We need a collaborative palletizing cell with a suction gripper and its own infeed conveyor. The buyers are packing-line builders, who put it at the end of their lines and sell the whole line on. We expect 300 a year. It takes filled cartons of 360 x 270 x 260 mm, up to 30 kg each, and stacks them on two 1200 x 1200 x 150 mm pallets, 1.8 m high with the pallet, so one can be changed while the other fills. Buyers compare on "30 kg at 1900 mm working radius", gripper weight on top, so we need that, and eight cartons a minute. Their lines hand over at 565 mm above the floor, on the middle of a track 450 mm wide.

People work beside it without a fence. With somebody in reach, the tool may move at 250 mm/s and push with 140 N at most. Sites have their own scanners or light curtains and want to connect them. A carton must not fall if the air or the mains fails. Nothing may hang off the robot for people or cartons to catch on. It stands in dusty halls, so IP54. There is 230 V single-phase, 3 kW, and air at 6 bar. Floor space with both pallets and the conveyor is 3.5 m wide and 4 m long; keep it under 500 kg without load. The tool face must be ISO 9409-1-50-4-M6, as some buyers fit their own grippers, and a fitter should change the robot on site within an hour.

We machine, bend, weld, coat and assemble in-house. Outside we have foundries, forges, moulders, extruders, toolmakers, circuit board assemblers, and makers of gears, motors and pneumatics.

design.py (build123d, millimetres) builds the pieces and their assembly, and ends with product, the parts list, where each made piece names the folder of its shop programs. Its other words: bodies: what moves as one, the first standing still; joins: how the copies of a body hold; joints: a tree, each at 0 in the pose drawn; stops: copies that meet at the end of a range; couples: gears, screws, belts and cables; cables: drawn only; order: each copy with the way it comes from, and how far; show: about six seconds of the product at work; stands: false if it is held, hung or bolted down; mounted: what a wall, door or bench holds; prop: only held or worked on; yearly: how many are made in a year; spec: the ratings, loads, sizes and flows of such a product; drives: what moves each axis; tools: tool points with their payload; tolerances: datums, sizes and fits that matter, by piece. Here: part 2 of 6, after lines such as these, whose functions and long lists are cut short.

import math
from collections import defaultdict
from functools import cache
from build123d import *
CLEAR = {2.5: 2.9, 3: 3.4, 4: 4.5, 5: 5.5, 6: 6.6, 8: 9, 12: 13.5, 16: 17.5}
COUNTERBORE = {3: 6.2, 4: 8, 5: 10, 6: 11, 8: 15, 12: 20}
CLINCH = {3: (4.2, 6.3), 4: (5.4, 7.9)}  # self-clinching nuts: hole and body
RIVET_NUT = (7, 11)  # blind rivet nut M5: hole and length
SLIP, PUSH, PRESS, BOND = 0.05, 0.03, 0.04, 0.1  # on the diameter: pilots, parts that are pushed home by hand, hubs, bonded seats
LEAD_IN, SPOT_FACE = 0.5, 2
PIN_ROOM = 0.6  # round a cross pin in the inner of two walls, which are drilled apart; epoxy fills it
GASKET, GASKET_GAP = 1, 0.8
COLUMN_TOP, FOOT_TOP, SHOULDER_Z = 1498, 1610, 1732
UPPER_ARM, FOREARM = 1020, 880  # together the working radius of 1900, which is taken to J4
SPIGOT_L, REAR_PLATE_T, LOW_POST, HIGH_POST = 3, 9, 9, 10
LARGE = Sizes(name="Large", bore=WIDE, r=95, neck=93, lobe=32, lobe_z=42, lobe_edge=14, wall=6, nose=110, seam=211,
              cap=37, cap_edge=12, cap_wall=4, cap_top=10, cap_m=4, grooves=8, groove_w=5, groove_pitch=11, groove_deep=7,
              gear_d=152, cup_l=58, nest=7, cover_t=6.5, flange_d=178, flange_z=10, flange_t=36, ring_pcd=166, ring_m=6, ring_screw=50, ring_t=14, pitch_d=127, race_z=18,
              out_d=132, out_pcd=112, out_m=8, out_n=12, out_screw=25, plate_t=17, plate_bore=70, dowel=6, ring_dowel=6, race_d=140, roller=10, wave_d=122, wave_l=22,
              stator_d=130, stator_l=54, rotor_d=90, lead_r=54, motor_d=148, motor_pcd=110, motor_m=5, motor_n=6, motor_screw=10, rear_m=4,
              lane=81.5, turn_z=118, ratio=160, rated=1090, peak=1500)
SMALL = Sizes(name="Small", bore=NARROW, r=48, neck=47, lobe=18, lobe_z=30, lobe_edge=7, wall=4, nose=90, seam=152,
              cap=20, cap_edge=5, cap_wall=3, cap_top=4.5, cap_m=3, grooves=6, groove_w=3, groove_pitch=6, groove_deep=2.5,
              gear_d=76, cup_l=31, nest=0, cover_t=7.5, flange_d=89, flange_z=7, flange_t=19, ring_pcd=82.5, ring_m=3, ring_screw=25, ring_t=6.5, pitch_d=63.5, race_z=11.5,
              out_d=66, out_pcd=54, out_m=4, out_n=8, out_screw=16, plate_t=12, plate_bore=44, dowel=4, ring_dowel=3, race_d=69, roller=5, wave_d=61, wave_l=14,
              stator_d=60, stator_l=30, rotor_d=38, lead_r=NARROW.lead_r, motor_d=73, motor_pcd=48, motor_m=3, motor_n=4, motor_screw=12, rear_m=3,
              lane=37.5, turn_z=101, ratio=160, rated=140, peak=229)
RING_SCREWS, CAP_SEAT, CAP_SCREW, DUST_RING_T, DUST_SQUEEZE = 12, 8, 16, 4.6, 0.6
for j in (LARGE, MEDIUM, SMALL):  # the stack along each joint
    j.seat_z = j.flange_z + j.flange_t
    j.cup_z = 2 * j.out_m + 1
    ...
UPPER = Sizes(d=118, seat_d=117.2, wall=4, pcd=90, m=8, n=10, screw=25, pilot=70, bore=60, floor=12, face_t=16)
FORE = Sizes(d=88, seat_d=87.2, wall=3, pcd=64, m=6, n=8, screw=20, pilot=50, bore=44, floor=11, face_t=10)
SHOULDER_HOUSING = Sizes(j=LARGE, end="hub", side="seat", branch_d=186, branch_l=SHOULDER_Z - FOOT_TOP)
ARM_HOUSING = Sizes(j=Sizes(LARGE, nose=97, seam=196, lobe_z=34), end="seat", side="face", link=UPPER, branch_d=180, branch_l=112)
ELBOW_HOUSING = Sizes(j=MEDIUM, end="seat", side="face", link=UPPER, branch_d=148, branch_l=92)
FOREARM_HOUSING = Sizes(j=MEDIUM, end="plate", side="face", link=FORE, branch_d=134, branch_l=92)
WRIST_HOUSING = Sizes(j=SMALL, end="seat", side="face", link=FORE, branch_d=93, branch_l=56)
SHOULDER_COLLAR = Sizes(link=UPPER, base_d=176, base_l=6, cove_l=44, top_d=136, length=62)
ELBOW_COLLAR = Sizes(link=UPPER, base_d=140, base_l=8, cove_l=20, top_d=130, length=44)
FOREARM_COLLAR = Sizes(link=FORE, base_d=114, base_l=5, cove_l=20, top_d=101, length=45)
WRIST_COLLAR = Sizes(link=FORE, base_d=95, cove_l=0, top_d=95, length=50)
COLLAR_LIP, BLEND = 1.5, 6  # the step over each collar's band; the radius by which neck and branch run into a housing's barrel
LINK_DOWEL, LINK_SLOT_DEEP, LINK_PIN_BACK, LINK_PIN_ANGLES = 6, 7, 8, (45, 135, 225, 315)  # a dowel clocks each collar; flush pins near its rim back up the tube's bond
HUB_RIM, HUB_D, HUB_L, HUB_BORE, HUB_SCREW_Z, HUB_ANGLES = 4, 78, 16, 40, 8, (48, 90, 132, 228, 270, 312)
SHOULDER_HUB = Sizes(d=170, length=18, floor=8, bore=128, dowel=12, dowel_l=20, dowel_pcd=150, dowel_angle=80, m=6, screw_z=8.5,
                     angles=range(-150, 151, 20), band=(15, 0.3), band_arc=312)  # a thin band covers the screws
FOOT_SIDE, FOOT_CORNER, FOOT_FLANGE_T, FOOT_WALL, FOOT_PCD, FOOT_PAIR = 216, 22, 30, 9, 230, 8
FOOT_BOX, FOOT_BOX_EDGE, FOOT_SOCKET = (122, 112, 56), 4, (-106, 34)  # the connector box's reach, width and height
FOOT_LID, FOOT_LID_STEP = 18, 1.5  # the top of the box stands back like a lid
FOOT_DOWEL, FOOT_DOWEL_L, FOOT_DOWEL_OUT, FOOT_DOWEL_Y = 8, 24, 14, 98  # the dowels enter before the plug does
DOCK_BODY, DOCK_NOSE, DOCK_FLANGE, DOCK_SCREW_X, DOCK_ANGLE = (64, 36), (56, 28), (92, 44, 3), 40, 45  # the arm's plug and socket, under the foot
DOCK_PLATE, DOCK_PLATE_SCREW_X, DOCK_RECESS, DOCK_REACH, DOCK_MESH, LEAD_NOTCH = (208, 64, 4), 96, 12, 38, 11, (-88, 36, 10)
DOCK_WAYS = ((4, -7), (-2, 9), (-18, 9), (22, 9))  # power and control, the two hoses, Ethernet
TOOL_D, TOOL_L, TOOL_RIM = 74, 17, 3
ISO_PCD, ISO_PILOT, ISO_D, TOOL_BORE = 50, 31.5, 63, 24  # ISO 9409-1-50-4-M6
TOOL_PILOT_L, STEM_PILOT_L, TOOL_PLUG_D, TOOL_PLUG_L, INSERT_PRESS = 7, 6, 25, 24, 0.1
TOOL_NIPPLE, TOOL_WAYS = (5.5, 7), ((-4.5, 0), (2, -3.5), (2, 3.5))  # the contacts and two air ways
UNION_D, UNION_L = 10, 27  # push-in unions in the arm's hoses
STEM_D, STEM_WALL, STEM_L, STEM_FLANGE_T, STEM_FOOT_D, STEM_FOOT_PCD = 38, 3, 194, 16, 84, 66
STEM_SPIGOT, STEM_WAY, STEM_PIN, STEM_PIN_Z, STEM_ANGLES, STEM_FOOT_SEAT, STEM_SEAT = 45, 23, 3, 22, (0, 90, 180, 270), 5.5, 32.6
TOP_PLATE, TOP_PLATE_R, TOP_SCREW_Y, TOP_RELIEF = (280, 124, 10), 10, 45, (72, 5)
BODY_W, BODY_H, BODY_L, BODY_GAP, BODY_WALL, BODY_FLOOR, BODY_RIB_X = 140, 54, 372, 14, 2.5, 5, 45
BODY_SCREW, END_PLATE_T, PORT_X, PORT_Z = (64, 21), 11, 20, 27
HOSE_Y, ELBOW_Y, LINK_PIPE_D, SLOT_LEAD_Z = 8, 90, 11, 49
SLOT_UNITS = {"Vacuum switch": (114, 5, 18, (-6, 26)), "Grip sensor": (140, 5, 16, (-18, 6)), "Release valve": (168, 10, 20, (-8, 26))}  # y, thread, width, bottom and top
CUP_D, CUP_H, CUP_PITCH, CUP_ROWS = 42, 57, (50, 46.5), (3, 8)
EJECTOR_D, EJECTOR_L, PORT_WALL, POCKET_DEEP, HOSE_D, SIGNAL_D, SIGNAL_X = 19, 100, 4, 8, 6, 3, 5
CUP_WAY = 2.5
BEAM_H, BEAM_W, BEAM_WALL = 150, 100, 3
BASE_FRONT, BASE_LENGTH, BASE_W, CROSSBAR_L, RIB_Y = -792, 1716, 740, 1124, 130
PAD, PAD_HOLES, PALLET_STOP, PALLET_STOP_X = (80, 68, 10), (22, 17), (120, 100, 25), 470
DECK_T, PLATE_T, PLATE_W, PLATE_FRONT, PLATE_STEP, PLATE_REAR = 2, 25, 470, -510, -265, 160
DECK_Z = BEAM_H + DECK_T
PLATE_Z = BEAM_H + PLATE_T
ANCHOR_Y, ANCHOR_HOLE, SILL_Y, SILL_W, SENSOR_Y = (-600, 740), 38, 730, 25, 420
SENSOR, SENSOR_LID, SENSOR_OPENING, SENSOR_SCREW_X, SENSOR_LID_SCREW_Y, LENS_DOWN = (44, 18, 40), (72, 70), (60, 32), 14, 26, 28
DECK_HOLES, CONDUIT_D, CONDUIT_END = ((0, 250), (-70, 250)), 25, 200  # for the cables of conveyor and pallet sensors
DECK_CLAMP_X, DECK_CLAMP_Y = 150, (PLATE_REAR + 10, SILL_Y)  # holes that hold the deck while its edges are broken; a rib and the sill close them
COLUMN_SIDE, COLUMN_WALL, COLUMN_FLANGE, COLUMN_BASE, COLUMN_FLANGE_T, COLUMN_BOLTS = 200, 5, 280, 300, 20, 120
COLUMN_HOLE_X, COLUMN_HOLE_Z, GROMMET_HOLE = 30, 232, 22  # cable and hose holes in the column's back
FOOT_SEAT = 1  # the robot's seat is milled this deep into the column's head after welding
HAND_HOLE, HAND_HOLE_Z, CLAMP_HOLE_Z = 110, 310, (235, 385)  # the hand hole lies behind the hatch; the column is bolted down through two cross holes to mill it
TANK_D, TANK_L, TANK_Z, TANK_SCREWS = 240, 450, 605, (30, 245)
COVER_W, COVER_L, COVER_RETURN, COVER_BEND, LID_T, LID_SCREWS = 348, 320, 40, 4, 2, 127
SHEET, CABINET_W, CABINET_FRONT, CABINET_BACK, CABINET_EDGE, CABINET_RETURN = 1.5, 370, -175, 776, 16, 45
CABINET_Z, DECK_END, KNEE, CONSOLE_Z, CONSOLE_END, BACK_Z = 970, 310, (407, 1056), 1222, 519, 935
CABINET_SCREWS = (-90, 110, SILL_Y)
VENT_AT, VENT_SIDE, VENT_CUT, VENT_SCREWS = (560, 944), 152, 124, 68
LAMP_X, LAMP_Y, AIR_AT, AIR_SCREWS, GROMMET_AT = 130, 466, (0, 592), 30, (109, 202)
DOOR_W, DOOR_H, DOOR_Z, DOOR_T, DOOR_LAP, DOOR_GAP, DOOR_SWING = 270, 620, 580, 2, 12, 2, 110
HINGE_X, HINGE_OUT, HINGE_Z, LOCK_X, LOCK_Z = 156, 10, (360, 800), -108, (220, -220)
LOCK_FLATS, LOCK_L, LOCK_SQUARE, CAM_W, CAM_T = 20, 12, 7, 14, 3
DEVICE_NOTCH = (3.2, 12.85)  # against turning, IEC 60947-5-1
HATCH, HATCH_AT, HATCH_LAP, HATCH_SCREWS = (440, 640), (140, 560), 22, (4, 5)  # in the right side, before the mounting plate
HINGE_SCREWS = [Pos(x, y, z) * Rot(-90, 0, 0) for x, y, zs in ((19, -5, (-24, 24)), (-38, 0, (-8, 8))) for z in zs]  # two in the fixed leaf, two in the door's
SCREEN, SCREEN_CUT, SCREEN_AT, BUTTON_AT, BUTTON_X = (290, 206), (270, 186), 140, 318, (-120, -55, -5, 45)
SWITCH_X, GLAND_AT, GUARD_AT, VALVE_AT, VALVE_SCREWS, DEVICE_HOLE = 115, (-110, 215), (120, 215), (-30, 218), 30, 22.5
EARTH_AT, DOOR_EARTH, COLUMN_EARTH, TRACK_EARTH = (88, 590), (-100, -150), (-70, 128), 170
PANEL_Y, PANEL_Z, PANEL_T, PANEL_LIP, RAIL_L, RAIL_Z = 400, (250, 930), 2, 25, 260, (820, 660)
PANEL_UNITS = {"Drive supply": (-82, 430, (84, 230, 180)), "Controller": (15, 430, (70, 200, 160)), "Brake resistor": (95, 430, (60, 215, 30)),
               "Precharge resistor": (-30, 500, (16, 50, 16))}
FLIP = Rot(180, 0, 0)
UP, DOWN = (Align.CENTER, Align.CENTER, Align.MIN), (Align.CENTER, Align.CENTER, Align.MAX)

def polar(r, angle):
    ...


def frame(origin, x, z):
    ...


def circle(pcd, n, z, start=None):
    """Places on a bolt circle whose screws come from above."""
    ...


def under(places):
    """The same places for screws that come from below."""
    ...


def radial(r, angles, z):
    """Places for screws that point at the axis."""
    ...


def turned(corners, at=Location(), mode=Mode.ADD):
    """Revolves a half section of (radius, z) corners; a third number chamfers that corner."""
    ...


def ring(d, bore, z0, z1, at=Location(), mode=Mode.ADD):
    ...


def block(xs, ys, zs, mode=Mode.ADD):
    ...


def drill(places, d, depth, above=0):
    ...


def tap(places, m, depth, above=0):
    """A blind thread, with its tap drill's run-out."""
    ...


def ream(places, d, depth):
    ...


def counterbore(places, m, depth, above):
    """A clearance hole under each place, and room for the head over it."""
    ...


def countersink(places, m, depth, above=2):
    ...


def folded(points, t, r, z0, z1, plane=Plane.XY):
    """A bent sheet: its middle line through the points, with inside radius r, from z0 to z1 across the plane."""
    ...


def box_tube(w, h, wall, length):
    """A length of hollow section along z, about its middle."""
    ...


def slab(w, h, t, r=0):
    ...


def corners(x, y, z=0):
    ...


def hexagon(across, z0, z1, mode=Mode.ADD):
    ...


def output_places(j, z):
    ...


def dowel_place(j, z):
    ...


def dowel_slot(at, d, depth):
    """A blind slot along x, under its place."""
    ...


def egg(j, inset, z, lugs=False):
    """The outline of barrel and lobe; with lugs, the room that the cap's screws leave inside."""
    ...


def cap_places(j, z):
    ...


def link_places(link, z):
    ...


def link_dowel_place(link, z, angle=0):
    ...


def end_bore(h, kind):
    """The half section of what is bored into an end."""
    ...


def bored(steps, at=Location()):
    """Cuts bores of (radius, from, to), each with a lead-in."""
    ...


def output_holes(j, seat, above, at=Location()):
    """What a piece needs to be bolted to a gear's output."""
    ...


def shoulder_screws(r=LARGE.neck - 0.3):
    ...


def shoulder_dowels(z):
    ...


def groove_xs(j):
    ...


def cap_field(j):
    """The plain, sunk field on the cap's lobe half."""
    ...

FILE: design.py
@cache
def make_cap(j):
    top = j.cap - GASKET_GAP
    with BuildPart() as cap:
        extrude(egg(j, 0, 0), top)
        fillet(cap.edges().group_by(Axis.Z)[-1], j.cap_edge)
        extrude(egg(j, j.cap_wall, 0, lugs=True), top - j.cap_top, mode=Mode.SUBTRACT)
        with Locations(*[(x, 0, top) for x in groove_xs(j)]):
            Box(j.groove_w, 2 * j.r + 2, j.groove_deep, align=DOWN, mode=Mode.SUBTRACT)
        extrude(Pos(0, 0, top - 0.6) * cap_field(j), 0.6, dir=(0, 0, 1), mode=Mode.SUBTRACT)
        counterbore(cap_places(j, CAP_SEAT), j.cap_m, CAP_SEAT, j.cap)
    return cap.part


@cache
def make_cap_gasket(j):
    with BuildPart() as gasket:
        extrude(egg(j, 0.5, 0), GASKET)
        extrude(egg(j, j.wall, 0, lugs=True), GASKET, mode=Mode.SUBTRACT)
        drill(cap_places(j, GASKET), CLEAR[j.cap_m], GASKET)
    return gasket.part


# ================================================================ foot, collars, tubes and flanges
def foot_bolts(z):
    return [Pos(*polar(FOOT_PCD / 2, 45 + 90 * k + side), z) for k in range(4) for side in (-FOOT_PAIR, FOOT_PAIR)]


def foot_dowels(z):
    return [Pos(0, side * FOOT_DOWEL_Y, z) for side in (-1, 1)]


FOOT_H = FOOT_TOP - COLUMN_TOP
FOOT_FACE = Pos(0, 0, FOOT_H) * FLIP


@cache
def foot_skin():
    reach, wide, high = FOOT_BOX
    with BuildPart() as skin:
        with BuildSketch():
            RectangleRounded(FOOT_SIDE, FOOT_SIDE, FOOT_CORNER)
        extrude(amount=FOOT_FLANGE_T, taper=1.5)
        for top, back in ((high - FOOT_LID, 0), (high, FOOT_LID_STEP)):
            with BuildSketch():
                with Locations((-reach + 25, 0)):
                    RectangleRounded(50 - 2 * back, wide - 2 * back, 8 - back)
            extrude(amount=top, taper=1.5)
        fillet(skin.edges().group_by(Axis.Z)[-1], FOOT_BOX_EDGE)
        turned([(0, 0), (LARGE.neck + 2, 0), (LARGE.neck, FOOT_H), (0, FOOT_H)])
    return skin.part


def foot_room():
    """The half section of the foot's hollow."""
    r, top = LARGE.neck - FOOT_WALL, FOOT_H - LARGE.plate_t
    return [(0, 0), (r + 3, 0), (r, top, 5), (0, top)]


def foot_pocket(z):
    """The room in the connector box, from z up."""
    reach, wide, high = FOOT_BOX
    with BuildPart() as pocket:
        with BuildSketch(Plane.XY.offset(z)):
            with Locations((-reach + 26 + FOOT_LID_STEP, 0)):
                RectangleRounded(40, wide - 14 - 2 * FOOT_LID_STEP, 5)
            Circle(LARGE.neck + 1, mode=Mode.SUBTRACT)
        extrude(amount=high - 9 - z)
    return pocket.part


DOCK = Rot(0, 0, DOCK_ANGLE)


def dock_screws(x, z):
    return [Pos(side * x, 0, z) for side in (-1, 1)]


def foot_recesses():
    """In the sole, for the plug's plate and for the service socket's lead."""
    x, length, wide = LEAD_NOTCH
    with BuildSketch(mode=Mode.PRIVATE) as recesses:
        SlotOverall(DOCK_PLATE[0] + 0.6, DOCK_PLATE[1] + 0.6, rotation=DOCK_ANGLE)
        with Locations((x, FOOT_SOCKET[1])):
            SlotOverall(length, wide)
    return recesses.sketch


@cache
def make_dock_plate():
    """Bridges the foot's hollow once J1's output is bolted, and carries the arm's plug."""
    length, wide, t = DOCK_PLATE
    with BuildPart() as plate:
        with BuildSketch():
            SlotOverall(length, wide)
            RectangleRounded(DOCK_BODY[0] + 1, DOCK_BODY[1] + 1, 5, mode=Mode.SUBTRACT)
        extrude(amount=t)
        drill(dock_screws(DOCK_SCREW_X, t), 4, t)
        drill(dock_screws(DOCK_PLATE_SCREW_X, t), CLEAR[5], t)
    return plate.part


@cache
def make_dock(plug):
    """A docking connector, which mates as the arm is set down; the plug stays inside the foot, so the arm can stand on its sole. z = 0 is the sole.
    Its inserts float by 1 mm and its hose tails swivel; they and the contacts are left out."""
    seat, mouth = DOCK_RECESS * plug, DOCK_FLANGE[2] + 0.5
    with BuildPart() as half:
        with BuildSketch(Plane.XY.offset(seat)):
            RectangleRounded(*DOCK_FLANGE[:2], 5)
        extrude(amount=DOCK_FLANGE[2])
        with BuildSketch(Plane.XY.offset(mouth * plug)):
            RectangleRounded(*DOCK_BODY, 5)
        extrude(amount=DOCK_REACH - mouth if plug else -DOCK_REACH)
        with BuildSketch():
            RectangleRounded(*(side + 0.2 * plug for side in DOCK_NOSE), 3)
        extrude(amount=mouth + DOCK_MESH + 0.5 * plug, mode=Mode.SUBTRACT if plug else Mode.ADD)
        if not plug:
            chamfer(half.edges().group_by(Axis.Z)[-1], 1.5)
        drill(dock_screws(DOCK_SCREW_X, seat + DOCK_FLANGE[2]), CLEAR[4], DOCK_FLANGE[2])
        drill([Pos(*at, DOCK_REACH) for at in DOCK_WAYS[1:3]], 4, 2 * DOCK_REACH)
    return half.part


@cache
def make_foot():
    with BuildPart() as foot:
        add(foot_skin())
        add(foot_pocket(0), mode=Mode.SUBTRACT)
        turned(foot_room(), mode=Mode.SUBTRACT)
        bored(end_bore(SHOULDER_HOUSING, "plate"), FOOT_FACE)
        output_holes(LARGE, LARGE.plate_t - SPOT_FACE, SPOT_FACE, FOOT_FACE)
        counterbore(foot_bolts(FOOT_FLANGE_T - 13), 12, FOOT_FLANGE_T, 13)
        ream(under(foot_dowels(0)), FOOT_DOWEL, FOOT_DOWEL_OUT + 1)
        extrude(foot_recesses(), DOCK_RECESS, mode=Mode.SUBTRACT)
        tap([DOCK * at for at in under(dock_screws(DOCK_PLATE_SCREW_X, DOCK_RECESS))], 5, 10)
        drill([Pos(*FOOT_SOCKET, FOOT_BOX[2])], 16, 10)
    return foot.part


@cache
def make_panel_socket():
    """Round service socket with its dust cap."""
    with BuildPart() as socket:
        turned([(0, -8), (8, -8), (8, 0), (10, 0), (10, 4), (8, 4), (8, 15, 2), (0, 15)])
    return socket.part


def collar_pins(c):
    return radial(c.top_d / 2, LINK_PIN_ANGLES, c.length - LINK_PIN_BACK)


@cache
def make_collar(c):
    link, socket = c.link, (c.link.seat_d + 2 * BOND) / 2
    band = [(c.base_d / 2, c.base_l), (c.top_d / 2, c.base_l)] if c.cove_l else []
    with BuildPart() as collar:
        turned([(link.bore / 2, -SPIGOT_L), ((link.pilot - SLIP) / 2, -SPIGOT_L, LEAD_IN), ((link.pilot - SLIP) / 2, 0), (c.base_d / 2, 0, LEAD_IN), *band,
                (c.top_d / 2, c.length, 1), (socket, c.length, 1), (socket, link.floor), (link.bore / 2, link.floor, 1)])
        if c.cove_l:
            neck, lip = (c.top_d / 2, c.base_l + c.cove_l), (c.base_d / 2 - COLLAR_LIP, c.base_l)
            with BuildSketch(Plane.XZ) as cove:
                with BuildLine():
                    Polyline(neck, band[1], lip)
                    TangentArc(neck, lip, tangent=(0, -1))
                make_face()
            revolve(cove.sketch, Axis.Z)
        drill(link_places(link, link.floor), CLEAR[link.m], link.floor)
        dowel_slot(link_dowel_place(link, 0) * FLIP, LINK_DOWEL, LINK_SLOT_DEEP)
        drill(collar_pins(c), LINK_DOWEL, (c.top_d - link.seat_d) / 2 + 1, 2)
    return collar.part


UPPER.length = UPPER_ARM - ARM_HOUSING.branch_l - ELBOW_HOUSING.branch_l - 2 * UPPER.floor
FORE.length = FOREARM - FOREARM_HOUSING.branch_l - WRIST_HOUSING.branch_l - 2 * FORE.floor


UPPER.collars, FORE.collars = (SHOULDER_COLLAR, ELBOW_COLLAR), (FOREARM_COLLAR, WRIST_COLLAR)


@cache
def make_link_tube(link):
    """Both ends are faced, and turned to size as far as their collars reach."""
    near, far = (c.length - link.floor for c in link.collars)
    r, seat, bore, end = link.d / 2, link.seat_d / 2, link.d / 2 - link.wall, link.length
    with BuildPart() as tube:
        turned([(bore, 0), (seat, 0, LEAD_IN), (seat, near), (r, near), (r, end - far), (seat, end - far), (seat, end, LEAD_IN), (bore, end)])
        drill([at for z in (near - LINK_PIN_BACK, end - far + LINK_PIN_BACK) for at in radial(r, LINK_PIN_ANGLES, z)], LINK_DOWEL + PIN_ROOM, link.wall + 1)
    return tube.part


@cache
def make_shoulder_hub():
    """Bolted to J2's output; the shoulder housing slides over it."""
    j, hub, r = LARGE, SHOULDER_HUB, (SHOULDER_HUB.d - 2 * SLIP) / 2
    with BuildPart() as part:
        turned([((j.out_d + SLIP) / 2, 0, LEAD_IN), (r, 0, LEAD_IN), (r, hub.length, 1), (j.plate_bore / 2, hub.length, 1), (j.plate_bore / 2, SPIGOT_L), ((j.out_d + SLIP) / 2, SPIGOT_L)])
        output_holes(j, j.plate_t - SPOT_FACE, hub.length)
        ream(shoulder_dowels(hub.length), hub.dowel, hub.dowel_l - hub.floor)
        tap(shoulder_screws(r), hub.m, 14.5, 1)
    return part.part


@cache
def make_shoulder_band():
    (wide, t), arc = SHOULDER_HUB.band, SHOULDER_HUB.band_arc
    with BuildPart() as band:
        with BuildSketch(Plane.XZ.rotated((0, 0, -arc / 2))):
            with Locations((LARGE.neck + t / 2, SHOULDER_HUB.screw_z)):
                Rectangle(t, wide)
        revolve(axis=Axis.Z, revolution_arc=arc)
    return band.part


HUB_SEAT = SPIGOT_L + 9  # the screws' seat in wrist hub and tool flange


@cache
def make_wrist_hub():
    """Bolted to J4's output; the wrist link slides over it."""
    j, r, top = SMALL, (HUB_D - SLIP) / 2, HUB_RIM + HUB_L
    with BuildPart() as hub:
        turned([((j.out_d + SLIP) / 2, 0, LEAD_IN), (j.neck, 0, LEAD_IN), (j.neck, HUB_RIM), (r, HUB_RIM), (r, top, 1), (HUB_BORE / 2, top, 1), (HUB_BORE / 2, SPIGOT_L), ((j.out_d + SLIP) / 2, SPIGOT_L)])
        output_holes(j, HUB_SEAT, top)
        tap(radial(r, HUB_ANGLES, HUB_RIM + HUB_SCREW_Z), 5, 10, 1)
    return hub.part


@cache
def make_tool_flange():
    j, pilot = SMALL, TOOL_L - TOOL_PILOT_L
    with BuildPart() as flange:
        turned([((j.out_d + SLIP) / 2, 0, LEAD_IN), (j.neck - 2, 0), (j.neck - 2, TOOL_RIM, LEAD_IN), (TOOL_D / 2, TOOL_RIM), (TOOL_D / 2, pilot, 1), (ISO_D / 2, pilot), (ISO_D / 2, TOOL_L, 1), (ISO_PILOT / 2, TOOL_L, LEAD_IN),
                (ISO_PILOT / 2, pilot), (TOOL_BORE / 2, pilot), (TOOL_BORE / 2, SPIGOT_L), ((j.out_d + SLIP) / 2, SPIGOT_L)])
        with BuildSketch(Plane.XY.offset(HUB_SEAT)):  # the screws' seats are open to the rim
            with PolarLocations(j.out_pcd / 2 + 5, j.out_n, 180 / j.out_n):
                SlotCenterToCenter(10, COUNTERBORE[j.out_m])
        extrude(amount=TOOL_L - HUB_SEAT, mode=Mode.SUBTRACT)
        drill(output_places(j, HUB_SEAT), CLEAR[j.out_m], HUB_SEAT)
        ream(under([dowel_place(j, SPIGOT_L)]), j.dowel, j.dowel + 1)
        drill(circle(ISO_PCD, 4, TOOL_L), 6, TOOL_L)
        ream([Pos(-ISO_PCD / 2, 0, TOOL_L)], 6, 7)
    return flange.part


@cache
def make_tool_socket():
    """The arm's half of a coupling for two air ways and four contacts, whose hose tails swivel. It is pressed in from the gear's side, on a gauge that clocks it to the dowel's hole."""
    r, end = (TOOL_BORE + INSERT_PRESS) / 2, TOOL_L - TOOL_PILOT_L
    with BuildPart() as socket:
        turned([(0, 0.5), (r + 2, 0.5), (r + 2, SPIGOT_L), (r, SPIGOT_L), (r, end, LEAD_IN), (0, end)])
        drill([Pos(*at, end) for at in TOOL_WAYS], TOOL_NIPPLE[0] + 0.3, TOOL_NIPPLE[1])
        drill([Pos(*at, end) for at in TOOL_WAYS[1:]], 4, end)
    return socket.part


@cache
def make_tool_plug():
    """The gripper's half, pressed in on the same gauge; it mates as the stem is bolted on. The beads are O-rings; the contacts are left out."""
    r, (d, length) = (TOOL_PLUG_D + INSERT_PRESS) / 2, TOOL_NIPPLE
    with BuildPart() as plug:
        turned([(0, 0), (r, 0), (r, TOOL_PLUG_L, LEAD_IN), (0, TOOL_PLUG_L)])
        for at in TOOL_WAYS:
            turned([(0, -length), (d / 2, -length, LEAD_IN), (d / 2, 0), (0, 0)], Pos(*at))
            ring(d + 0.3, 0, 2 - length, 3 - length, Pos(*at))
        drill([Pos(*at, TOOL_PLUG_L) for at in TOOL_WAYS[1:]], 3, TOOL_PLUG_L + length)
    return plug.part


@cache
def make_hose_union():
    """Each hose goes in as far as the stop in its middle."""
    with BuildPart() as union:
        ring(UNION_D, HOSE_D, -UNION_L / 2, UNION_L / 2)
        ring(HOSE_D, 4, -0.5, 0.5)
    return union.part


# ================================================================ gripper; the stem's pieces have z pointing down
STEM_BORE, GROMMET_BORE = STEM_D - 2 * STEM_WALL, 30
STEM_PLUG = STEM_SEAT - BOND  # each flange reaches into the tube by 1.4 diameters, so bending bears on the bond with 10 MPa of pressure


def stem_pins(z):
    return radial(STEM_D / 2, STEM_ANGLES, z)


@cache
def make_stem_head():
    end, stop = STEM_FLANGE_T + STEM_SPIGOT, TOOL_PLUG_L - STEM_PILOT_L
    with BuildPart() as head:
        turned([(STEM_WAY / 2, stop), (TOOL_PLUG_D / 2, stop), (TOOL_PLUG_D / 2, -STEM_PILOT_L, LEAD_IN),
                ((ISO_PILOT - SLIP) / 2, -STEM_PILOT_L, LEAD_IN), ((ISO_PILOT - SLIP) / 2, 0), (ISO_D / 2, 0, LEAD_IN), (ISO_D / 2, STEM_FLANGE_T, 1),
                (STEM_PLUG / 2, STEM_FLANGE_T), (STEM_PLUG / 2, end, 1), (STEM_WAY / 2, end, LEAD_IN)])
        drill(circle(ISO_PCD, 4, STEM_FLANGE_T), CLEAR[6], STEM_FLANGE_T)
        ream(under([Pos(-ISO_PCD / 2, 0, 0)]), 6, 7)
        drill(stem_pins(STEM_FLANGE_T + STEM_PIN_Z), STEM_PIN + PIN_ROOM, STEM_D / 4)
    return head.part


@cache
def make_stem():
    """Both ends are faced, and bored to size for the flanges."""
    r, seat, bore, deep = STEM_D / 2, STEM_SEAT / 2, STEM_BORE / 2, STEM_SPIGOT + 1
    with BuildPart() as stem:
        turned([(seat, 0, LEAD_IN), (r, 0), (r, STEM_L), (seat, STEM_L, LEAD_IN), (seat, STEM_L - deep), (bore, STEM_L - deep), (bore, deep), (seat, deep)])
        drill(stem_pins(STEM_PIN_Z) + stem_pins(STEM_L - STEM_PIN_Z), STEM_PIN, STEM_WALL + 1)
    return stem.part


@cache
def make_stem_foot():
    with BuildPart() as foot:
        turned([(STEM_WAY / 2, -STEM_SPIGOT, LEAD_IN), (STEM_PLUG / 2, -STEM_SPIGOT, 1), (STEM_PLUG / 2, 0), (STEM_FOOT_D / 2, 0, 3), (STEM_FOOT_D / 2, STEM_FLANGE_T, LEAD_IN), (STEM_WAY / 2, STEM_FLANGE_T, 3)])
        counterbore(under(circle(STEM_FOOT_PCD, 4, STEM_FOOT_SEAT)), 6, STEM_FLANGE_T, STEM_FOOT_SEAT)
        drill(stem_pins(-STEM_PIN_Z), STEM_PIN + PIN_ROOM, STEM_D / 4)
    return foot.part


BODY_X = (BODY_W + BODY_GAP) / 2


def top_plate_places():
    return [Pos(side * BODY_X, 0, 0) * at for side in (-1, 1) for at in corners(BODY_RIB_X, TOP_SCREW_Y, TOP_PLATE[2])]


def top_plate_pockets():
    """In the underside."""
    with BuildSketch(mode=Mode.PRIVATE) as pockets:
        with GridLocations(2 * BODY_X, 0, 2, 1):
            RectangleRounded(2 * BODY_RIB_X - 20, TOP_PLATE[1] - 20, 8)
    return pockets.sketch


def top_plate_reliefs():
    """Each end stands on two feet."""
    with BuildSketch(mode=Mode.PRIVATE) as reliefs:
        with GridLocations(2 * (BODY_X + BODY_RIB_X), 0, 2, 1):
            RectangleRounded(56, TOP_RELIEF[0], 8)
    return reliefs.sketch


@cache
def make_stem_grommet():
    """Closes the arm round its two hoses and two leads."""
    with BuildPart() as grommet:
        ring(GROMMET_BORE + 2.4, 0, 0, TOP_PLATE[2])
        drill([Pos(0, side * HOSE_Y, TOP_PLATE[2]) for side in (-1, 1)], HOSE_D, TOP_PLATE[2])
        drill([Pos(side * SIGNAL_X, 0, TOP_PLATE[2]) for side in (-1, 1)], SIGNAL_D, TOP_PLATE[2])
    return grommet.part


@cache
def make_top_plate():
    with BuildPart() as plate:
        slab(*TOP_PLATE, TOP_PLATE_R)
        chamfer(plate.edges().group_by(Axis.Z)[-1], 2)
        drill([Pos(0, 0, TOP_PLATE[2])], GROMMET_BORE, TOP_PLATE[2])
        drill(circle(STEM_FOOT_PCD, 4, TOP_PLATE[2]), 6, TOP_PLATE[2])
        countersink(top_plate_places(), 6, TOP_PLATE[2])
        extrude(top_plate_pockets(), POCKET_DEEP, mode=Mode.SUBTRACT)
        extrude(top_plate_reliefs(), TOP_RELIEF[1], mode=Mode.SUBTRACT)
    return plate.part


@cache
def body_chamber():
    """The vacuum chamber in section, with ribs for the cups, the ports and the top plate's screws, and corners for the end plates' screws."""
    with BuildSketch() as chamber:
        with Locations((0, BODY_H / 2)):
            Rectangle(BODY_W - 2 * BODY_WALL, BODY_H - 2 * BODY_WALL)
        Rectangle(15, 2 * BODY_FLOOR, mode=Mode.SUBTRACT)
        with GridLocations(2 * CUP_PITCH[0] + 5, 0, 2, 1):
            Rectangle(20, 2 * BODY_FLOOR, mode=Mode.SUBTRACT)
        with Locations(*[(side * BODY_RIB_X, BODY_H) for side in (-1, 1)]):
            Rectangle(10, 32, mode=Mode.SUBTRACT)
        with Locations(*[(side * BODY_W / 2, BODY_H / 2 + 1) for side in (-1, 1)]):
            Rectangle(2 * (PORT_WALL + 2), 19, mode=Mode.SUBTRACT)
        with Locations(*[Pos(0, BODY_H / 2) * at for at in corners(BODY_SCREW[0] + 3, BODY_SCREW[1] + 3)]):
            Rectangle(15, 15, mode=Mode.SUBTRACT)
        fillet(chamber.vertices(), 1)
    return chamber.sketch

@cache
def body_section():
    with BuildSketch() as section:
        with Locations((0, BODY_H / 2)):
            RectangleRounded(BODY_W, BODY_H, 3)
        with Locations(*[(side * BODY_W / 2, BODY_H / 2 + 1) for side in (-1, 1)]):
            RectangleRounded(4, 14, 1, mode=Mode.SUBTRACT)
        add(body_chamber(), mode=Mode.SUBTRACT)
    return section.sketch


def cup_places():
    return [Pos((a - (CUP_ROWS[0] - 1) / 2) * CUP_PITCH[0], (b - (CUP_ROWS[1] - 1) / 2) * CUP_PITCH[1], 0) for a in range(CUP_ROWS[0]) for b in range(CUP_ROWS[1])]


def body_end(side):
    """An end of a vacuum body, with z pointing out and y up."""
    return frame((0, side * BODY_L / 2, 0), (-side, 0, 0), (0, side, 0))


def end_screw_places(z):
    return [Pos(0, BODY_H / 2, 0) * at for at in corners(*BODY_SCREW, z)]


def body_port(y):
    """A port in the groove on the side that faces the other body."""
    return frame((-BODY_W / 2 + 2, y, BODY_H / 2 + 1), (0, 0, 1), (-1, 0, 0))


@cache
def make_vacuum_body():
    with BuildPart() as body:
        extrude(Plane.XZ * body_section(), BODY_L / 2, both=True)
        drill(under(cup_places()), 10, BODY_FLOOR)
        tap(corners(BODY_RIB_X, TOP_SCREW_Y, BODY_H), 6, 11.5)
        tap([body_end(side) * at for side in (-1, 1) for at in end_screw_places(0)], 4, 12)
        drill([body_port(ELBOW_Y)], 10, PORT_WALL)
        drill([body_port(0)], LINK_PIPE_D, PORT_WALL)
        for y, m, *_ in SLOT_UNITS.values():
            drill([body_port(y)], m, PORT_WALL)
    return body.part


def end_plate_pockets(ports):
    """In the inner face."""
    with BuildSketch(mode=Mode.PRIVATE) as pockets:
        with Locations(*[(x, BODY_H / 2 + 1) for x in ((-PORT_X - 24, PORT_X + 24) if ports else (0,))]):
            RectangleRounded(24 if ports else 112, BODY_H - 14, 8)
    return pockets.sketch


@cache
def make_end_plate(ports):
    with BuildPart() as plate:
        with BuildSketch():
            with Locations((0, BODY_H / 2)):
                RectangleRounded(BODY_W + 2, BODY_H + 2, 5)
        extrude(amount=END_PLATE_T)
        chamfer(plate.edges().group_by(Axis.Z)[-1], 1)
        countersink(end_screw_places(END_PLATE_T), 4, END_PLATE_T)
        extrude(end_plate_pockets(ports), POCKET_DEEP, mode=Mode.SUBTRACT)
        if ports:
            drill([Pos(side * PORT_X, PORT_Z, END_PLATE_T) for side in (-1, 1)], 10, END_PLATE_T)
    return plate.part


@cache
def make_end_gasket():
    with BuildPart() as gasket:
        extrude(body_section(), GASKET, dir=(0, 0, 1))
        drill(end_screw_places(GASKET), CLEAR[4], GASKET)
    return gasket.part


@cache
def make_cup():
    """Bellows cup of two and a half folds. A sprung ball in its nipple shuts when the cup is open to the air; the ball is left out."""
    r, lip = CUP_D / 2, -CUP_H
    folds = [(r, lip + 26), (12, lip + 19), (r, lip + 12), (12, lip + 6)]
    with BuildPart() as cup:
        turned([(CUP_WAY / 2, BODY_FLOOR), (5, BODY_FLOOR), (5, 0), (10, 0), (10, lip + 36), *[(a + 1, z, 1.5) for a, z in folds], (r, lip), (r - 2, lip), *[(a - 2.5, z) for a, z in folds[::-1]], (4, lip + 34), (4, 0), (CUP_WAY / 2, 0)])
    return cup.part


@cache
def make_ejector():
    """Multi-stage cartridge: air in at the tail, suction at the side through non-return flaps, exhaust through the threaded nose."""
    with BuildPart() as ejector:
        turned([(4, 6), (5, 6), (5, 0), (EJECTOR_D / 2, 0), (EJECTOR_D / 2, -EJECTOR_L + 14), (6, -EJECTOR_L + 14), (6, -EJECTOR_L), (2, -EJECTOR_L), (2, -EJECTOR_L + 20), (0.7, -EJECTOR_L + 24), (4, -20)])
        drill([at for z in (-30, -55) for at in radial(EJECTOR_D / 2, [0], z)], 5, EJECTOR_D)
    return ejector.part


@cache
def make_port_plug():
    with BuildPart() as plug:
        ring(10, 0, -6, 0)
        hexagon(5, -4, 0, Mode.SUBTRACT)
    return plug.part


@cache
def make_air_elbow():
    """Push-in elbow whose threaded leg takes a hose as well."""
    with BuildPart() as elbow:
        block((-6, 16), (-6, 6), (2.5, 14))
        turned([(0, -9), (5, -9), (5, 0), (5.9, 0), (5.9, 2.5), (0, 2.5)])
        drill([Pos(0, 0, 10)], 4, 19)
        drill([Pos(16, 0, 9) * Rot(0, 90, 0)], 4, 18)
    return elbow.part


@cache
def make_slot_unit(name):
    """Switch, sensor and valve stand in the gap between the bodies, beyond the top plate, with their plugs on top. Each swivels on its sealed screw, hollow but for the sensor's."""
    _, m, wide, heights = SLOT_UNITS[name]
    bore = 0.2 * m * (name != "Grip sensor")
    with BuildPart() as unit:
        block(heights, (-wide / 2, wide / 2), (2.5, 14))
        turned([(bore, -PORT_WALL), (m / 2, -PORT_WALL), (m / 2, 0), (5.9, 0), (5.9, 2.5), (bore, 2.5)])
    return unit.part


@cache
def make_link_pipe():
    """A rubber-coated plug-in pipe from one chamber to the other, shut in by its collar."""
    r, collar = LINK_PIPE_D / 2 + 0.2, BODY_GAP / 2 + 2
    with BuildPart() as pipe:
        turned([(4, -collar - PORT_WALL - 1), (r, -collar - PORT_WALL - 1, LEAD_IN), (r, -collar), (6, -collar), (6, collar), (r, collar), (r, collar + PORT_WALL + 1, LEAD_IN), (4, collar + PORT_WALL + 1)])
    return pipe.part


# ================================================================ base and column
SIDE_BEAM_L = BASE_LENGTH - PAD[2] - BEAM_W - BEAM_WALL
SIDE_BEAM_X, SIDE_BEAM_Y = (BASE_W - BEAM_W) / 2, BASE_FRONT + BEAM_W + SIDE_BEAM_L / 2
BASE_REAR = SIDE_BEAM_Y + SIDE_BEAM_L / 2
INSIDE_X = CABINET_W / 2 - SHEET
COLUMN_L = COLUMN_TOP + FOOT_SEAT - PLATE_Z - 2 * COLUMN_FLANGE_T
COLUMN_MID = PLATE_Z + COLUMN_FLANGE_T + COLUMN_L / 2


@cache
def make_tube(w, h, wall, length):
    with BuildPart() as tube:
        box_tube(w, h, wall, length)
    return tube.part


@cache
def make_flat(w, h, t, r):
    """Caps of the tubes, and other plain plates."""
    with BuildPart() as plate:
        slab(w, h, t, r)
    return plate.part


@cache
def make_cross_beam(length):
    """Crossbar and ribs."""
    with BuildPart() as beam:
        box_tube(BEAM_W, BEAM_H, BEAM_WALL, length)
        drill(radial(BEAM_W / 2, (0, 180), 0), CONDUIT_D, BEAM_WALL)
    return beam.part


SENSOR_SEAT = Pos(0, BEAM_H / 2, SIDE_BEAM_Y - SENSOR_Y) * Rot(-90, 0, 0)  # on the side beam's top
SENSORS = [Pos(side * SIDE_BEAM_X, SENSOR_Y, BEAM_H) * Rot(0, 0, 90 - 90 * side) for side in (-1, 1)]  # x points at the pallet


def sensor_screws(z):
    return [Pos(side * SENSOR_SCREW_X, 0, z) for side in (-1, 1)]


def sensor_lid_screws(z):
    return [Pos(0, side * SENSOR_LID_SCREW_Y, z) for side in (-1, 1)]


@cache
def make_sensor_lid():
    """Flush with the deck. The pallet sensor hangs under it, and lifts out with it on its slack lead."""
    with BuildPart() as lid:
        slab(*SENSOR_LID, DECK_T, 6)
        drill(sensor_screws(DECK_T) + sensor_lid_screws(DECK_T), CLEAR[4], DECK_T)
    return lid.part


@cache
def make_side_beam():
    """Along -y. The pallet sensor, and the washer and socket for two floor anchors M16, go in from above."""
    with BuildPart() as beam:
        box_tube(BEAM_W, BEAM_H, BEAM_WALL, SIDE_BEAM_L)
        drill([Pos(0, BEAM_H / 2, SIDE_BEAM_Y - y) * Rot(-90, 0, 0) for y in ANCHOR_Y], ANCHOR_HOLE, BEAM_WALL)
        drill([Pos(0, -BEAM_H / 2, SIDE_BEAM_Y - y) * Rot(90, 0, 0) for y in ANCHOR_Y], CLEAR[16], BEAM_WALL)
        drill([SENSOR_SEAT * at for at in radial(BEAM_W / 2, (0, 180), -LENS_DOWN)], GROMMET_HOLE, BEAM_WALL)
        drill([SENSOR_SEAT * at for at in sensor_lid_screws(0)], 4, BEAM_WALL)
        with BuildSketch(Plane(SENSOR_SEAT)):
            RectangleRounded(*SENSOR_OPENING, 8)
        extrude(amount=-BEAM_WALL, mode=Mode.SUBTRACT)
    return beam.part


@cache
def make_castor_pad():
    with BuildPart() as pad:
        slab(*PAD, 5)
        drill(corners(*PAD_HOLES, PAD[2]), 8, PAD[2])
    return pad.part


def foot_plate_outline(gap):
    wide, stem, front, step, rear = PLATE_W / 2 + gap, INSIDE_X - 0.3 + gap, PLATE_FRONT - gap, PLATE_STEP + gap, PLATE_REAR + gap
    half = [(wide, front), (wide, step), (stem, step), (stem, rear)]
    with BuildSketch(mode=Mode.PRIVATE) as outline:
        Polygon(*half, *[(-x, y) for x, y in half[::-1]], align=None)
        fillet(outline.vertices(), 4)
    return outline.sketch


ANCHORS = [Pos(side * SIDE_BEAM_X, y, 0) for side in (-1, 1) for y in ANCHOR_Y]


@cache
def make_deck():
    """It lies round the foot plate, which is welded straight to two ribs."""
    edge = 2 * BEAM_WALL
    with BuildPart() as deck:
        block((-BASE_W / 2 + edge, BASE_W / 2 - edge), (BASE_FRONT + edge, BASE_REAR - edge), (0, DECK_T))
        fillet(deck.edges().filter_by(Axis.Z), 5)
        extrude(foot_plate_outline(0.3), DECK_T, mode=Mode.SUBTRACT)
        drill([at * Pos(0, 0, DECK_T) for at in ANCHORS], ANCHOR_HOLE + 2, DECK_T)
        drill([Pos(*at, DECK_T) for at in DECK_HOLES], GROMMET_HOLE, DECK_T)
        drill([Pos(side * DECK_CLAMP_X, y, DECK_T) for side in (-1, 1) for y in DECK_CLAMP_Y], CLEAR[5], DECK_T)
        with BuildSketch():
            with Locations(*[(at.position.X, SENSOR_Y) for at in SENSORS]):
                RectangleRounded(SENSOR_LID[0] + 3, SENSOR_LID[1] + 3, 7)
        extrude(amount=DECK_T, mode=Mode.SUBTRACT)
    return deck.part


def cabinet_screw_places(x, ys):
    return [Pos(side * x, y, DECK_Z + PLATE_T / 2) * Rot(0, 90 * side, 0) for side in (-1, 1) for y in ys]


@cache
def make_foot_plate():
    stem = INSIDE_X - 0.3
    with BuildPart() as plate:
        extrude(foot_plate_outline(0), PLATE_T)
        drill(corners(COLUMN_BOLTS, COLUMN_BOLTS, PLATE_T), 16, PLATE_T)
        drill([Pos(side * COLUMN_BOLTS, 0, PLATE_T) for side in (-1, 1)], CLEAR[6], PLATE_T)  # hold it while its edges are broken; under the column's base
        tap([Pos(0, 0, -BEAM_H) * at for at in cabinet_screw_places(stem, CABINET_SCREWS[:2])], 6, 14)
    return plate.part


@cache
def make_sill():
    """Holds the cabinet's rear."""
    half = INSIDE_X - 0.3
    with BuildPart() as sill:
        Box(2 * half, SILL_W, PLATE_T)
        tap(radial(half, (0, 180), 0), 6, 14)
    return sill.part


def column_holes(z):
    return [Pos(side * COLUMN_HOLE_X, COLUMN_SIDE / 2, z) * Rot(-90, 0, 0) for side in (-1, 1)]


TANK = frame((0, COLUMN_SIDE / 2, TANK_Z), (-1, 0, 0), (0, 1, 0))  # y runs up the column's back


@cache
def make_tank():
    """Air receiver with one long back plate, and a port block under it with non-return valve, safety valve and pressure switch."""
    r, end, axis = TANK_D / 2, TANK_L / 2, Pos(0, 0, TANK_D / 2 + 6) * Rot(-90, 0, 0)
    with BuildPart() as tank:
        ring(TANK_D, 0, -end, end, axis)
        fillet(tank.edges().filter_by(GeomType.CIRCLE), 30)
        block((-TANK_SCREWS[0] - 12, TANK_SCREWS[0] + 12), (-TANK_SCREWS[1] - 12, TANK_SCREWS[1] + 12), (0, 3))
        block((-15, 15), (40 - end, end - 40), (3, 12))
        block((-18, 18), (-end - 30, -end), (r - 24, r + 36))
        drill(corners(*TANK_SCREWS, 3), CLEAR[6], 3)
    return tank.part


@cache
def make_column():
    with BuildPart() as column:
        box_tube(COLUMN_SIDE, COLUMN_SIDE, COLUMN_WALL, COLUMN_L)
        drill(column_holes(COLUMN_HOLE_Z - COLUMN_MID), GROMMET_HOLE, COLUMN_WALL)
        drill(radial(COLUMN_SIDE / 2, [0], HAND_HOLE_Z - COLUMN_MID), HAND_HOLE, COLUMN_WALL)
        drill([at for z in CLAMP_HOLE_Z for at in radial(COLUMN_SIDE / 2, (0, 180), z - COLUMN_MID)], CLEAR[6], COLUMN_WALL)
        drill([Pos(0, 0, -COLUMN_MID) * TANK * at for at in corners(*TANK_SCREWS)], 6, COLUMN_WALL)
    return column.part


@cache
def make_column_base():
    with BuildPart() as flange:
        slab(COLUMN_BASE, COLUMN_BASE, COLUMN_FLANGE_T, 10)
        drill([Pos(0, 0, COLUMN_FLANGE_T)], 150, COLUMN_FLANGE_T)
        tap([Pos(*COLUMN_EARTH, COLUMN_FLANGE_T)], 4, 10)
        drill(corners(COLUMN_BOLTS, COLUMN_BOLTS, COLUMN_FLANGE_T), CLEAR[16], COLUMN_FLANGE_T)
    return flange.part


@cache
def foot_seat():
    """The foot's outline, with a millimetre round it."""
    with BuildSketch() as seat:
        RectangleRounded(FOOT_SIDE + 2, FOOT_SIDE + 2, FOOT_CORNER + 1)
        with Locations((-FOOT_BOX[0] + 25, 0)):
            RectangleRounded(52, FOOT_BOX[1] + 2, 9)
    return seat.sketch


@cache
def make_column_head():
    t, seat = COLUMN_FLANGE_T, COLUMN_FLANGE_T - FOOT_SEAT
    with BuildPart() as flange:
        slab(COLUMN_FLANGE, COLUMN_FLANGE, t, 10)
        extrude(Pos(0, 0, seat) * foot_seat(), FOOT_SEAT, dir=(0, 0, 1), mode=Mode.SUBTRACT)
        with BuildSketch():
            RectangleRounded(DOCK_BODY[0] + 1, DOCK_BODY[1] + 1, 5, rotation=DOCK_ANGLE)
        extrude(amount=t, mode=Mode.SUBTRACT)
        tap([DOCK * at for at in dock_screws(DOCK_SCREW_X, seat)], 4, 8)
        drill(foot_bolts(t), 12, t)
        drill(foot_dowels(t), FOOT_DOWEL, t)
        drill(corners(LID_SCREWS, LID_SCREWS, t), 5, t)
    return flange.part


COVER_Z, LID_Z = CABINET_Z + DOOR_GAP, COLUMN_TOP + FOOT_SEAT + GASKET_GAP


@cache
def make_column_cover(depth):
    """Two channels, one deep and one shallow, are welded into a sleeve."""
    x, y = (COVER_W - SHEET) / 2, (COVER_L - SHEET) / 2
    with BuildPart() as cover:
        folded([(-x, depth - COVER_L / 2), (-x, -y), (x, -y), (x, depth - COVER_L / 2)], SHEET, COVER_BEND, 0, LID_Z - COVER_Z)
    return cover.part


@cache
def make_cover_lid(w, length, t):
    """The lid, and the gasket between it and the column's head."""
    with BuildPart() as lid:
        with BuildSketch():
            RectangleRounded(w, length, COVER_BEND + SHEET)
            add(foot_seat(), mode=Mode.SUBTRACT)
        extrude(amount=t)
        drill(corners(LID_SCREWS, LID_SCREWS, t), CLEAR[5], t)
    return lid.part


@cache
def make_cover_seal():
    """Foam between the cabinet's top and the cover's edge."""
    with BuildPart() as seal:
        with BuildSketch():
            RectangleRounded(COVER_W + 3, COVER_L + 3, 7)
            RectangleRounded(COVER_W - 17, COVER_L - 17, 3, mode=Mode.SUBTRACT)
        extrude(amount=1.5 * DOOR_GAP)
    return seal.part


# ================================================================ cabinet; sides and top are drawn in y and z
ROOF = [(CABINET_FRONT + SHEET, CABINET_Z), (DECK_END, CABINET_Z), KNEE, (KNEE[0], CONSOLE_Z), (CONSOLE_END, CONSOLE_Z), (CABINET_BACK, BACK_Z)]
SLOPE = frame((0, CONSOLE_END, CONSOLE_Z), (1, 0, 0), (0, CONSOLE_Z - BACK_Z, CABINET_BACK - CONSOLE_END))  # y runs down the console
BACK = frame((0, CABINET_BACK, 0), (-1, 0, 0), (0, 1, 0))  # y runs up the back, x toward -x
DEVICES = [SLOPE * Pos(x, BUTTON_AT, 0) for x in (*BUTTON_X, SWITCH_X)]
LAMPS = [Pos(side * LAMP_X, LAMP_Y, CONSOLE_Z) for side in (-1, 1)]
HINGES = [Pos(HINGE_X, CABINET_BACK + HINGE_OUT, z) for z in HINGE_Z]
AIR = frame((AIR_AT[0], CABINET_FRONT, AIR_AT[1]), (1, 0, 0), (0, -1, 0))  # y runs up the front
AIR_OUT, AIR_X = 84, (-38, 28)
AIR_NUTS = [AIR * Pos(side * AIR_SCREWS, 42, 0) for side in (-1, 1)]
VALVES = frame((VALVE_AT[0], CABINET_BACK - DOOR_T, VALVE_AT[1]), (1, 0, 0), (0, -1, 0))  # under the door, inside
VALVE_HOLES = [Pos(-VALVE_AT[0], VALVE_AT[1] + side * VALVE_SCREWS, 0) for side in (-1, 1)]


def screen_screws(z):
    return corners(SCREEN[0] / 2 - 7, SCREEN[1] / 2 - 5, z)


def inset(points, d):
    """The line that runs d to the right of the points."""
    ways = [(Vector(b) - Vector(a)).normalized() for a, b in zip(points, points[1:])]
    normals = [Vector(w.Y, -w.X) for w in ways]
    return [Vector(p) + (a + b) * (d / (1 + a.dot(b))) for p, a, b in zip(points, normals[:1] + normals, normals + normals[-1:])]


def hatch_screws(z):
    (w, h), (nx, ny) = (side + HATCH_LAP for side in HATCH), HATCH_SCREWS
    return [Pos(w * (a / (nx - 1) - 0.5), h * (b / (ny - 1) - 0.5), z) for a in range(nx) for b in range(ny) if a in (0, nx - 1) or b in (0, ny - 1)]


@cache
def make_hatch(t, window=False):
    """The hatch before the column's bolts, the cable holes and the air receiver; with its window, the gasket."""
    with BuildPart() as hatch:
        slab(HATCH[0] + 2 * HATCH_LAP, HATCH[1] + 2 * HATCH_LAP, t, 8)
        drill(hatch_screws(t), CLEAR[4], t)
        if window:
            with BuildSketch():
                RectangleRounded(*HATCH, 8)
            extrude(amount=t, mode=Mode.SUBTRACT)
    return hatch.part


@cache
def make_cabinet_side(hatch):
    front = CABINET_FRONT + CABINET_RETURN
    with BuildPart() as side:
        with BuildSketch():
            Polygon((front, DECK_Z), (CABINET_BACK, DECK_Z), *ROOF[:0:-1], (front, CABINET_Z), align=None)
            with Locations(VENT_AT):
                RectangleRounded(VENT_CUT, VENT_CUT, 3, mode=Mode.SUBTRACT)
        extrude(amount=SHEET)
        drill([Pos(*VENT_AT, 0) * at for at in corners(VENT_SCREWS, VENT_SCREWS, SHEET)], CLINCH[3][0], SHEET)
        drill([Pos(y, DECK_Z + PLATE_T / 2, SHEET) for y in CABINET_SCREWS], CLEAR[6], SHEET)
        if hatch:
            with BuildSketch():
                with Locations(HATCH_AT):
                    RectangleRounded(*HATCH, 8)
            extrude(amount=SHEET, mode=Mode.SUBTRACT)
            drill([Pos(*HATCH_AT, 0) * at for at in hatch_screws(SHEET)], CLINCH[4][0], SHEET)
    return side.part


@cache
def make_cabinet_front():
    x, y = (CABINET_W - SHEET) / 2, CABINET_FRONT + SHEET / 2
    with BuildPart() as front:
        folded([(-x, CABINET_FRONT + CABINET_RETURN), (-x, y), (x, y), (x, CABINET_FRONT + CABINET_RETURN)], SHEET, CABINET_EDGE - SHEET, PLATE_Z, CABINET_Z)
        drill(AIR_NUTS, RIVET_NUT[0], SHEET)
        drill([AIR * Pos(AIR_OUT, 0, 0)], 15, SHEET)
        drill([Pos(GROMMET_AT[0], CABINET_FRONT, GROMMET_AT[1]) * Rot(90, 0, 0)], GROMMET_HOLE, SHEET)
    return front.part


@cache
def make_cabinet_top():
    with BuildPart() as top:
        folded(inset(ROOF, SHEET / 2), SHEET, 2, -INSIDE_X, INSIDE_X, Plane.YZ)
        fillet(top.edges().filter_by(Axis.Z).group_by(Axis.Y)[0], CABINET_EDGE - SHEET + 0.5)
        with BuildSketch(Plane.XY.offset(CABINET_Z)):
            RectangleRounded(COLUMN_FLANGE + 10, COLUMN_FLANGE + 10, 10)
        with BuildSketch(Plane(SLOPE * Pos(0, SCREEN_AT, 0))):
            RectangleRounded(*SCREEN_CUT, 3)
        with BuildSketch(*[Plane(at) for at in DEVICES]):
            Rectangle(*DEVICE_NOTCH, align=(Align.CENTER, Align.MAX))
        extrude(amount=-SHEET, mode=Mode.SUBTRACT)
        drill(DEVICES + LAMPS, DEVICE_HOLE, SHEET)
        drill([SLOPE * Pos(0, SCREEN_AT, 0) * at for at in screen_screws(0)], CLINCH[3][0], SHEET)
    return top.part


@cache
def make_cabinet_back():
    with BuildPart() as back:
        block((-INSIDE_X, INSIDE_X), (DECK_Z, BACK_Z - 1.2), (-DOOR_T, 0))
        with BuildSketch():
            with Locations((0, DOOR_Z)):
                RectangleRounded(DOOR_W, DOOR_H, 5)
        extrude(amount=-DOOR_T, mode=Mode.SUBTRACT)
        drill([Pos(-x, z, 0) for x, z in (GLAND_AT, GUARD_AT)], DEVICE_HOLE, DOOR_T)
        drill(VALVE_HOLES, CLEAR[5], DOOR_T)
        drill([Pos(-(hinge * at).position.X, (hinge * at).position.Z, 0) for hinge in HINGES for at in HINGE_SCREWS[:2]], CLINCH[4][0], DOOR_T)
    return back.part


@cache
def make_door():
    with BuildPart() as door:
        slab(DOOR_W + 2 * DOOR_LAP, DOOR_H + 2 * DOOR_LAP, DOOR_T, 6)
        with BuildSketch(*[Plane(Pos(-LOCK_X, z)) for z in LOCK_Z]):
            Circle(DEVICE_HOLE / 2)
            Rectangle(DEVICE_HOLE + 1, LOCK_FLATS + 0.2, mode=Mode.INTERSECT)
        extrude(amount=DOOR_T, mode=Mode.SUBTRACT)
        drill([Pos(*DOOR_EARTH, DOOR_T)], 4.2, DOOR_T)
        drill([Pos(-(hinge * at).position.X, (hinge * at).position.Z - DOOR_Z, DOOR_T) for hinge in HINGES for at in HINGE_SCREWS[2:]], CLINCH[4][0], DOOR_T)
    return door.part


@cache
def make_door_seal():
    with BuildPart() as seal:
        with BuildSketch():
            RectangleRounded(DOOR_W + 2 * DOOR_LAP - 2, DOOR_H + 2 * DOOR_LAP - 2, 6)
            RectangleRounded(DOOR_W + 2, DOOR_H + 2, 5, mode=Mode.SUBTRACT)
        extrude(amount=-1.5 * DOOR_GAP)
    return seal.part


@cache
def make_hinge_leaf(fixed):
    """A screw-on hinge with its own stop."""
    with BuildPart() as leaf:
        if fixed:
            turned([(0, -32), (7, -32), (7, -16), (3.5, -16), (3.5, 16), (7, 16), (7, 32), (0, 32)])
            for z in (-32, 16):
                block((0, 25), (-HINGE_OUT, -5), (z, z + 16))
                block((0, 6), (-HINGE_OUT, 0), (z, z + 16))
            with Locations(Rot(0, 0, 180 - DOOR_SWING)):
                with Locations((10.2, -2.5, 0)):
                    Box(6, 5, 64)
                with Locations((5, -2.5, -24), (5, -2.5, 24)):
                    Box(8, 5, 16)
        else:
            block((-44, 0), (DOOR_GAP + DOOR_T - HINGE_OUT, 0), (-15.9, 15.9))
            ring(14, 0, -15.9, 15.9)
            drill([Pos(0, 0, 16)], 7.1, 32)
        drill(HINGE_SCREWS[:2] if fixed else HINGE_SCREWS[2:], CLEAR[4], 6)
    return leaf.part


@cache
def make_lock():
    """A quarter-turn lock's body: flange outside, nut inside, two flats against turning and two stops for the cam. z = 0 is the door's inside."""
    side, stops = CAM_W / 2, (-LOCK_L - CAM_T, -LOCK_L)
    with BuildPart() as lock:
        turned([(6.05, -LOCK_L), (11, -LOCK_L), (11, DOOR_T), (14, DOOR_T), (14, DOOR_T + 5, 1), (8.1, DOOR_T + 5), (8.1, -2), (6.05, -2)])
        for way_out in (-1, 1):
            block((-11, 11), (way_out * LOCK_FLATS / 2, way_out * 12), (-LOCK_L, DOOR_T), Mode.SUBTRACT)
        block((1, 5), (-side - 2, -side), stops)
        block((-side - 2, -side), (1, 5), stops)
    return lock.part


LOCK_END = Pos(0, 0, -LOCK_L - 0.1 - CAM_T) * FLIP


@cache
def make_lock_insert():
    """A square for the key at one end, and one for the cam at the other."""
    square = (-LOCK_SQUARE / 2, LOCK_SQUARE / 2)
    with BuildPart() as insert:
        turned([(0, -LOCK_L - 0.1), (6, -LOCK_L - 0.1), (6, -1.9), (8, -1.9), (8, 0), (0, 0)])
        block(square, square, (0.1 - LOCK_L - CAM_T, DOOR_T + 4))
        drill([LOCK_END], 5, 12)
    return insert.part


@cache
def make_lock_cam():
    """Cranked past the nut; the tongue's ramps draw the door onto its seal."""
    side, low, top = CAM_W / 2, LOCK_END.position.Z, -DOOR_GAP - DOOR_T
    with BuildPart() as cam:
        ring(CAM_W, 0, low, low + CAM_T)
        block((0, 19 + CAM_T), (-side, side), (low, low + CAM_T))
        block((19, 19 + CAM_T), (-side, side), (low, top - CAM_T))
        with BuildSketch(Plane.YZ.offset(19)):
            Polygon((-side, top - CAM_T), (side, top - CAM_T), (side, top - 2.2), (1, top), (-1, top), (-side, top - 2.2), align=None)
        extrude(amount=19)
        turned([(32, top), (39, top - 2.6), (39, top)], mode=Mode.SUBTRACT)
        with Locations((0, 0, low)):
            Box(LOCK_SQUARE + SLIP, LOCK_SQUARE + SLIP, CAM_T, align=UP, mode=Mode.SUBTRACT)
    return cam.part


def rail_screws(z):
    return [Pos(side * (RAIL_L / 2 - 3.5), 0, z) for side in (-1, 1)]


def ear_screws(size, z):
    return [Pos(0, side * (size[1] / 2 + 7), z) for side in (-1, 1)]


PANEL = frame((0, PANEL_Y + PANEL_T, 0), (-1, 0, 0), (0, 1, 0))
PANEL_HOLES = [PANEL * at for at in (*(Pos(0, z, 0) * p for z in RAIL_Z for p in rail_screws(0)), *(Pos(-x, z, 0) * p for x, z, size in PANEL_UNITS.values() for p in ear_screws(size, 0)), Pos(*EARTH_AT, 0))]


@cache
def make_panel():
    """The mounting plate behind the door."""
    x, y = INSIDE_X - PANEL_T / 2, PANEL_Y + PANEL_T / 2
    with BuildPart() as panel:
        folded([(-x, PANEL_Y + PANEL_LIP), (-x, y), (x, y), (x, PANEL_Y + PANEL_LIP)], PANEL_T, 2, *PANEL_Z)
        drill(PANEL_HOLES, CLINCH[4][0], PANEL_T)
    return panel.part


@cache
def make_rail():
    """Top-hat rail, EN 60715, 35 x 7.5."""
    with BuildPart() as rail:
        ends = (-RAIL_L / 2 - 2, RAIL_L / 2 + 2)
        block(ends, (-13.5, 13.5), (0, 7.5))
        block(ends, (-17.5, 17.5), (6.5, 7.5))
        block(ends, (-12.5, 12.5), (1, 7.5), Mode.SUBTRACT)
        drill(rail_screws(1), CLEAR[4], 1)
    return rail.part


@cache
def make_rail_unit(size):
    """Switchgear that snaps on the rail, with a terminal step above and below."""
    w, h, deep = size
    with BuildPart() as unit:
        block((-w / 2, w / 2), (-h / 2, h / 2), (4, 0.7 * deep))
        block((-w / 2, w / 2), (-h / 2 + 14, h / 2 - 14), (4, deep))
        block((-w / 2, w / 2), (-17.55, 17.55), (6.45, 7.5), Mode.SUBTRACT)
        block((-w / 2, w / 2), (-17, 17), (4, 7), Mode.SUBTRACT)
    return unit.part


@cache
def make_panel_unit(size):
    w, h, deep = size
    with BuildPart() as unit:
        block((-w / 2, w / 2), (-h / 2, h / 2), (0, deep))
        block((-w / 2, w / 2), (-h / 2 - 14, h / 2 + 14), (0, 2))
        drill(ear_screws(size, 2), CLEAR[4], 2)
    return unit.part


@cache
def make_earth_lug():
    with BuildPart() as lug:
        slab(9, 9, 1, 4)
        block((-2.5, 2.5), (4, 16), (0, 5))
        drill([Pos(0, 0, 1)], CLEAR[4], 1)
    return lug.part


@cache
def make_cable_clip():
    with BuildPart() as clip:
        slab(19, 19, 1, 2)
        block((-4, 4), (-4, 4), (1, 7))
        drill([Pos(0, 4, 3.1) * Rot(-90, 0, 0)], 4, 8)
    return clip.part
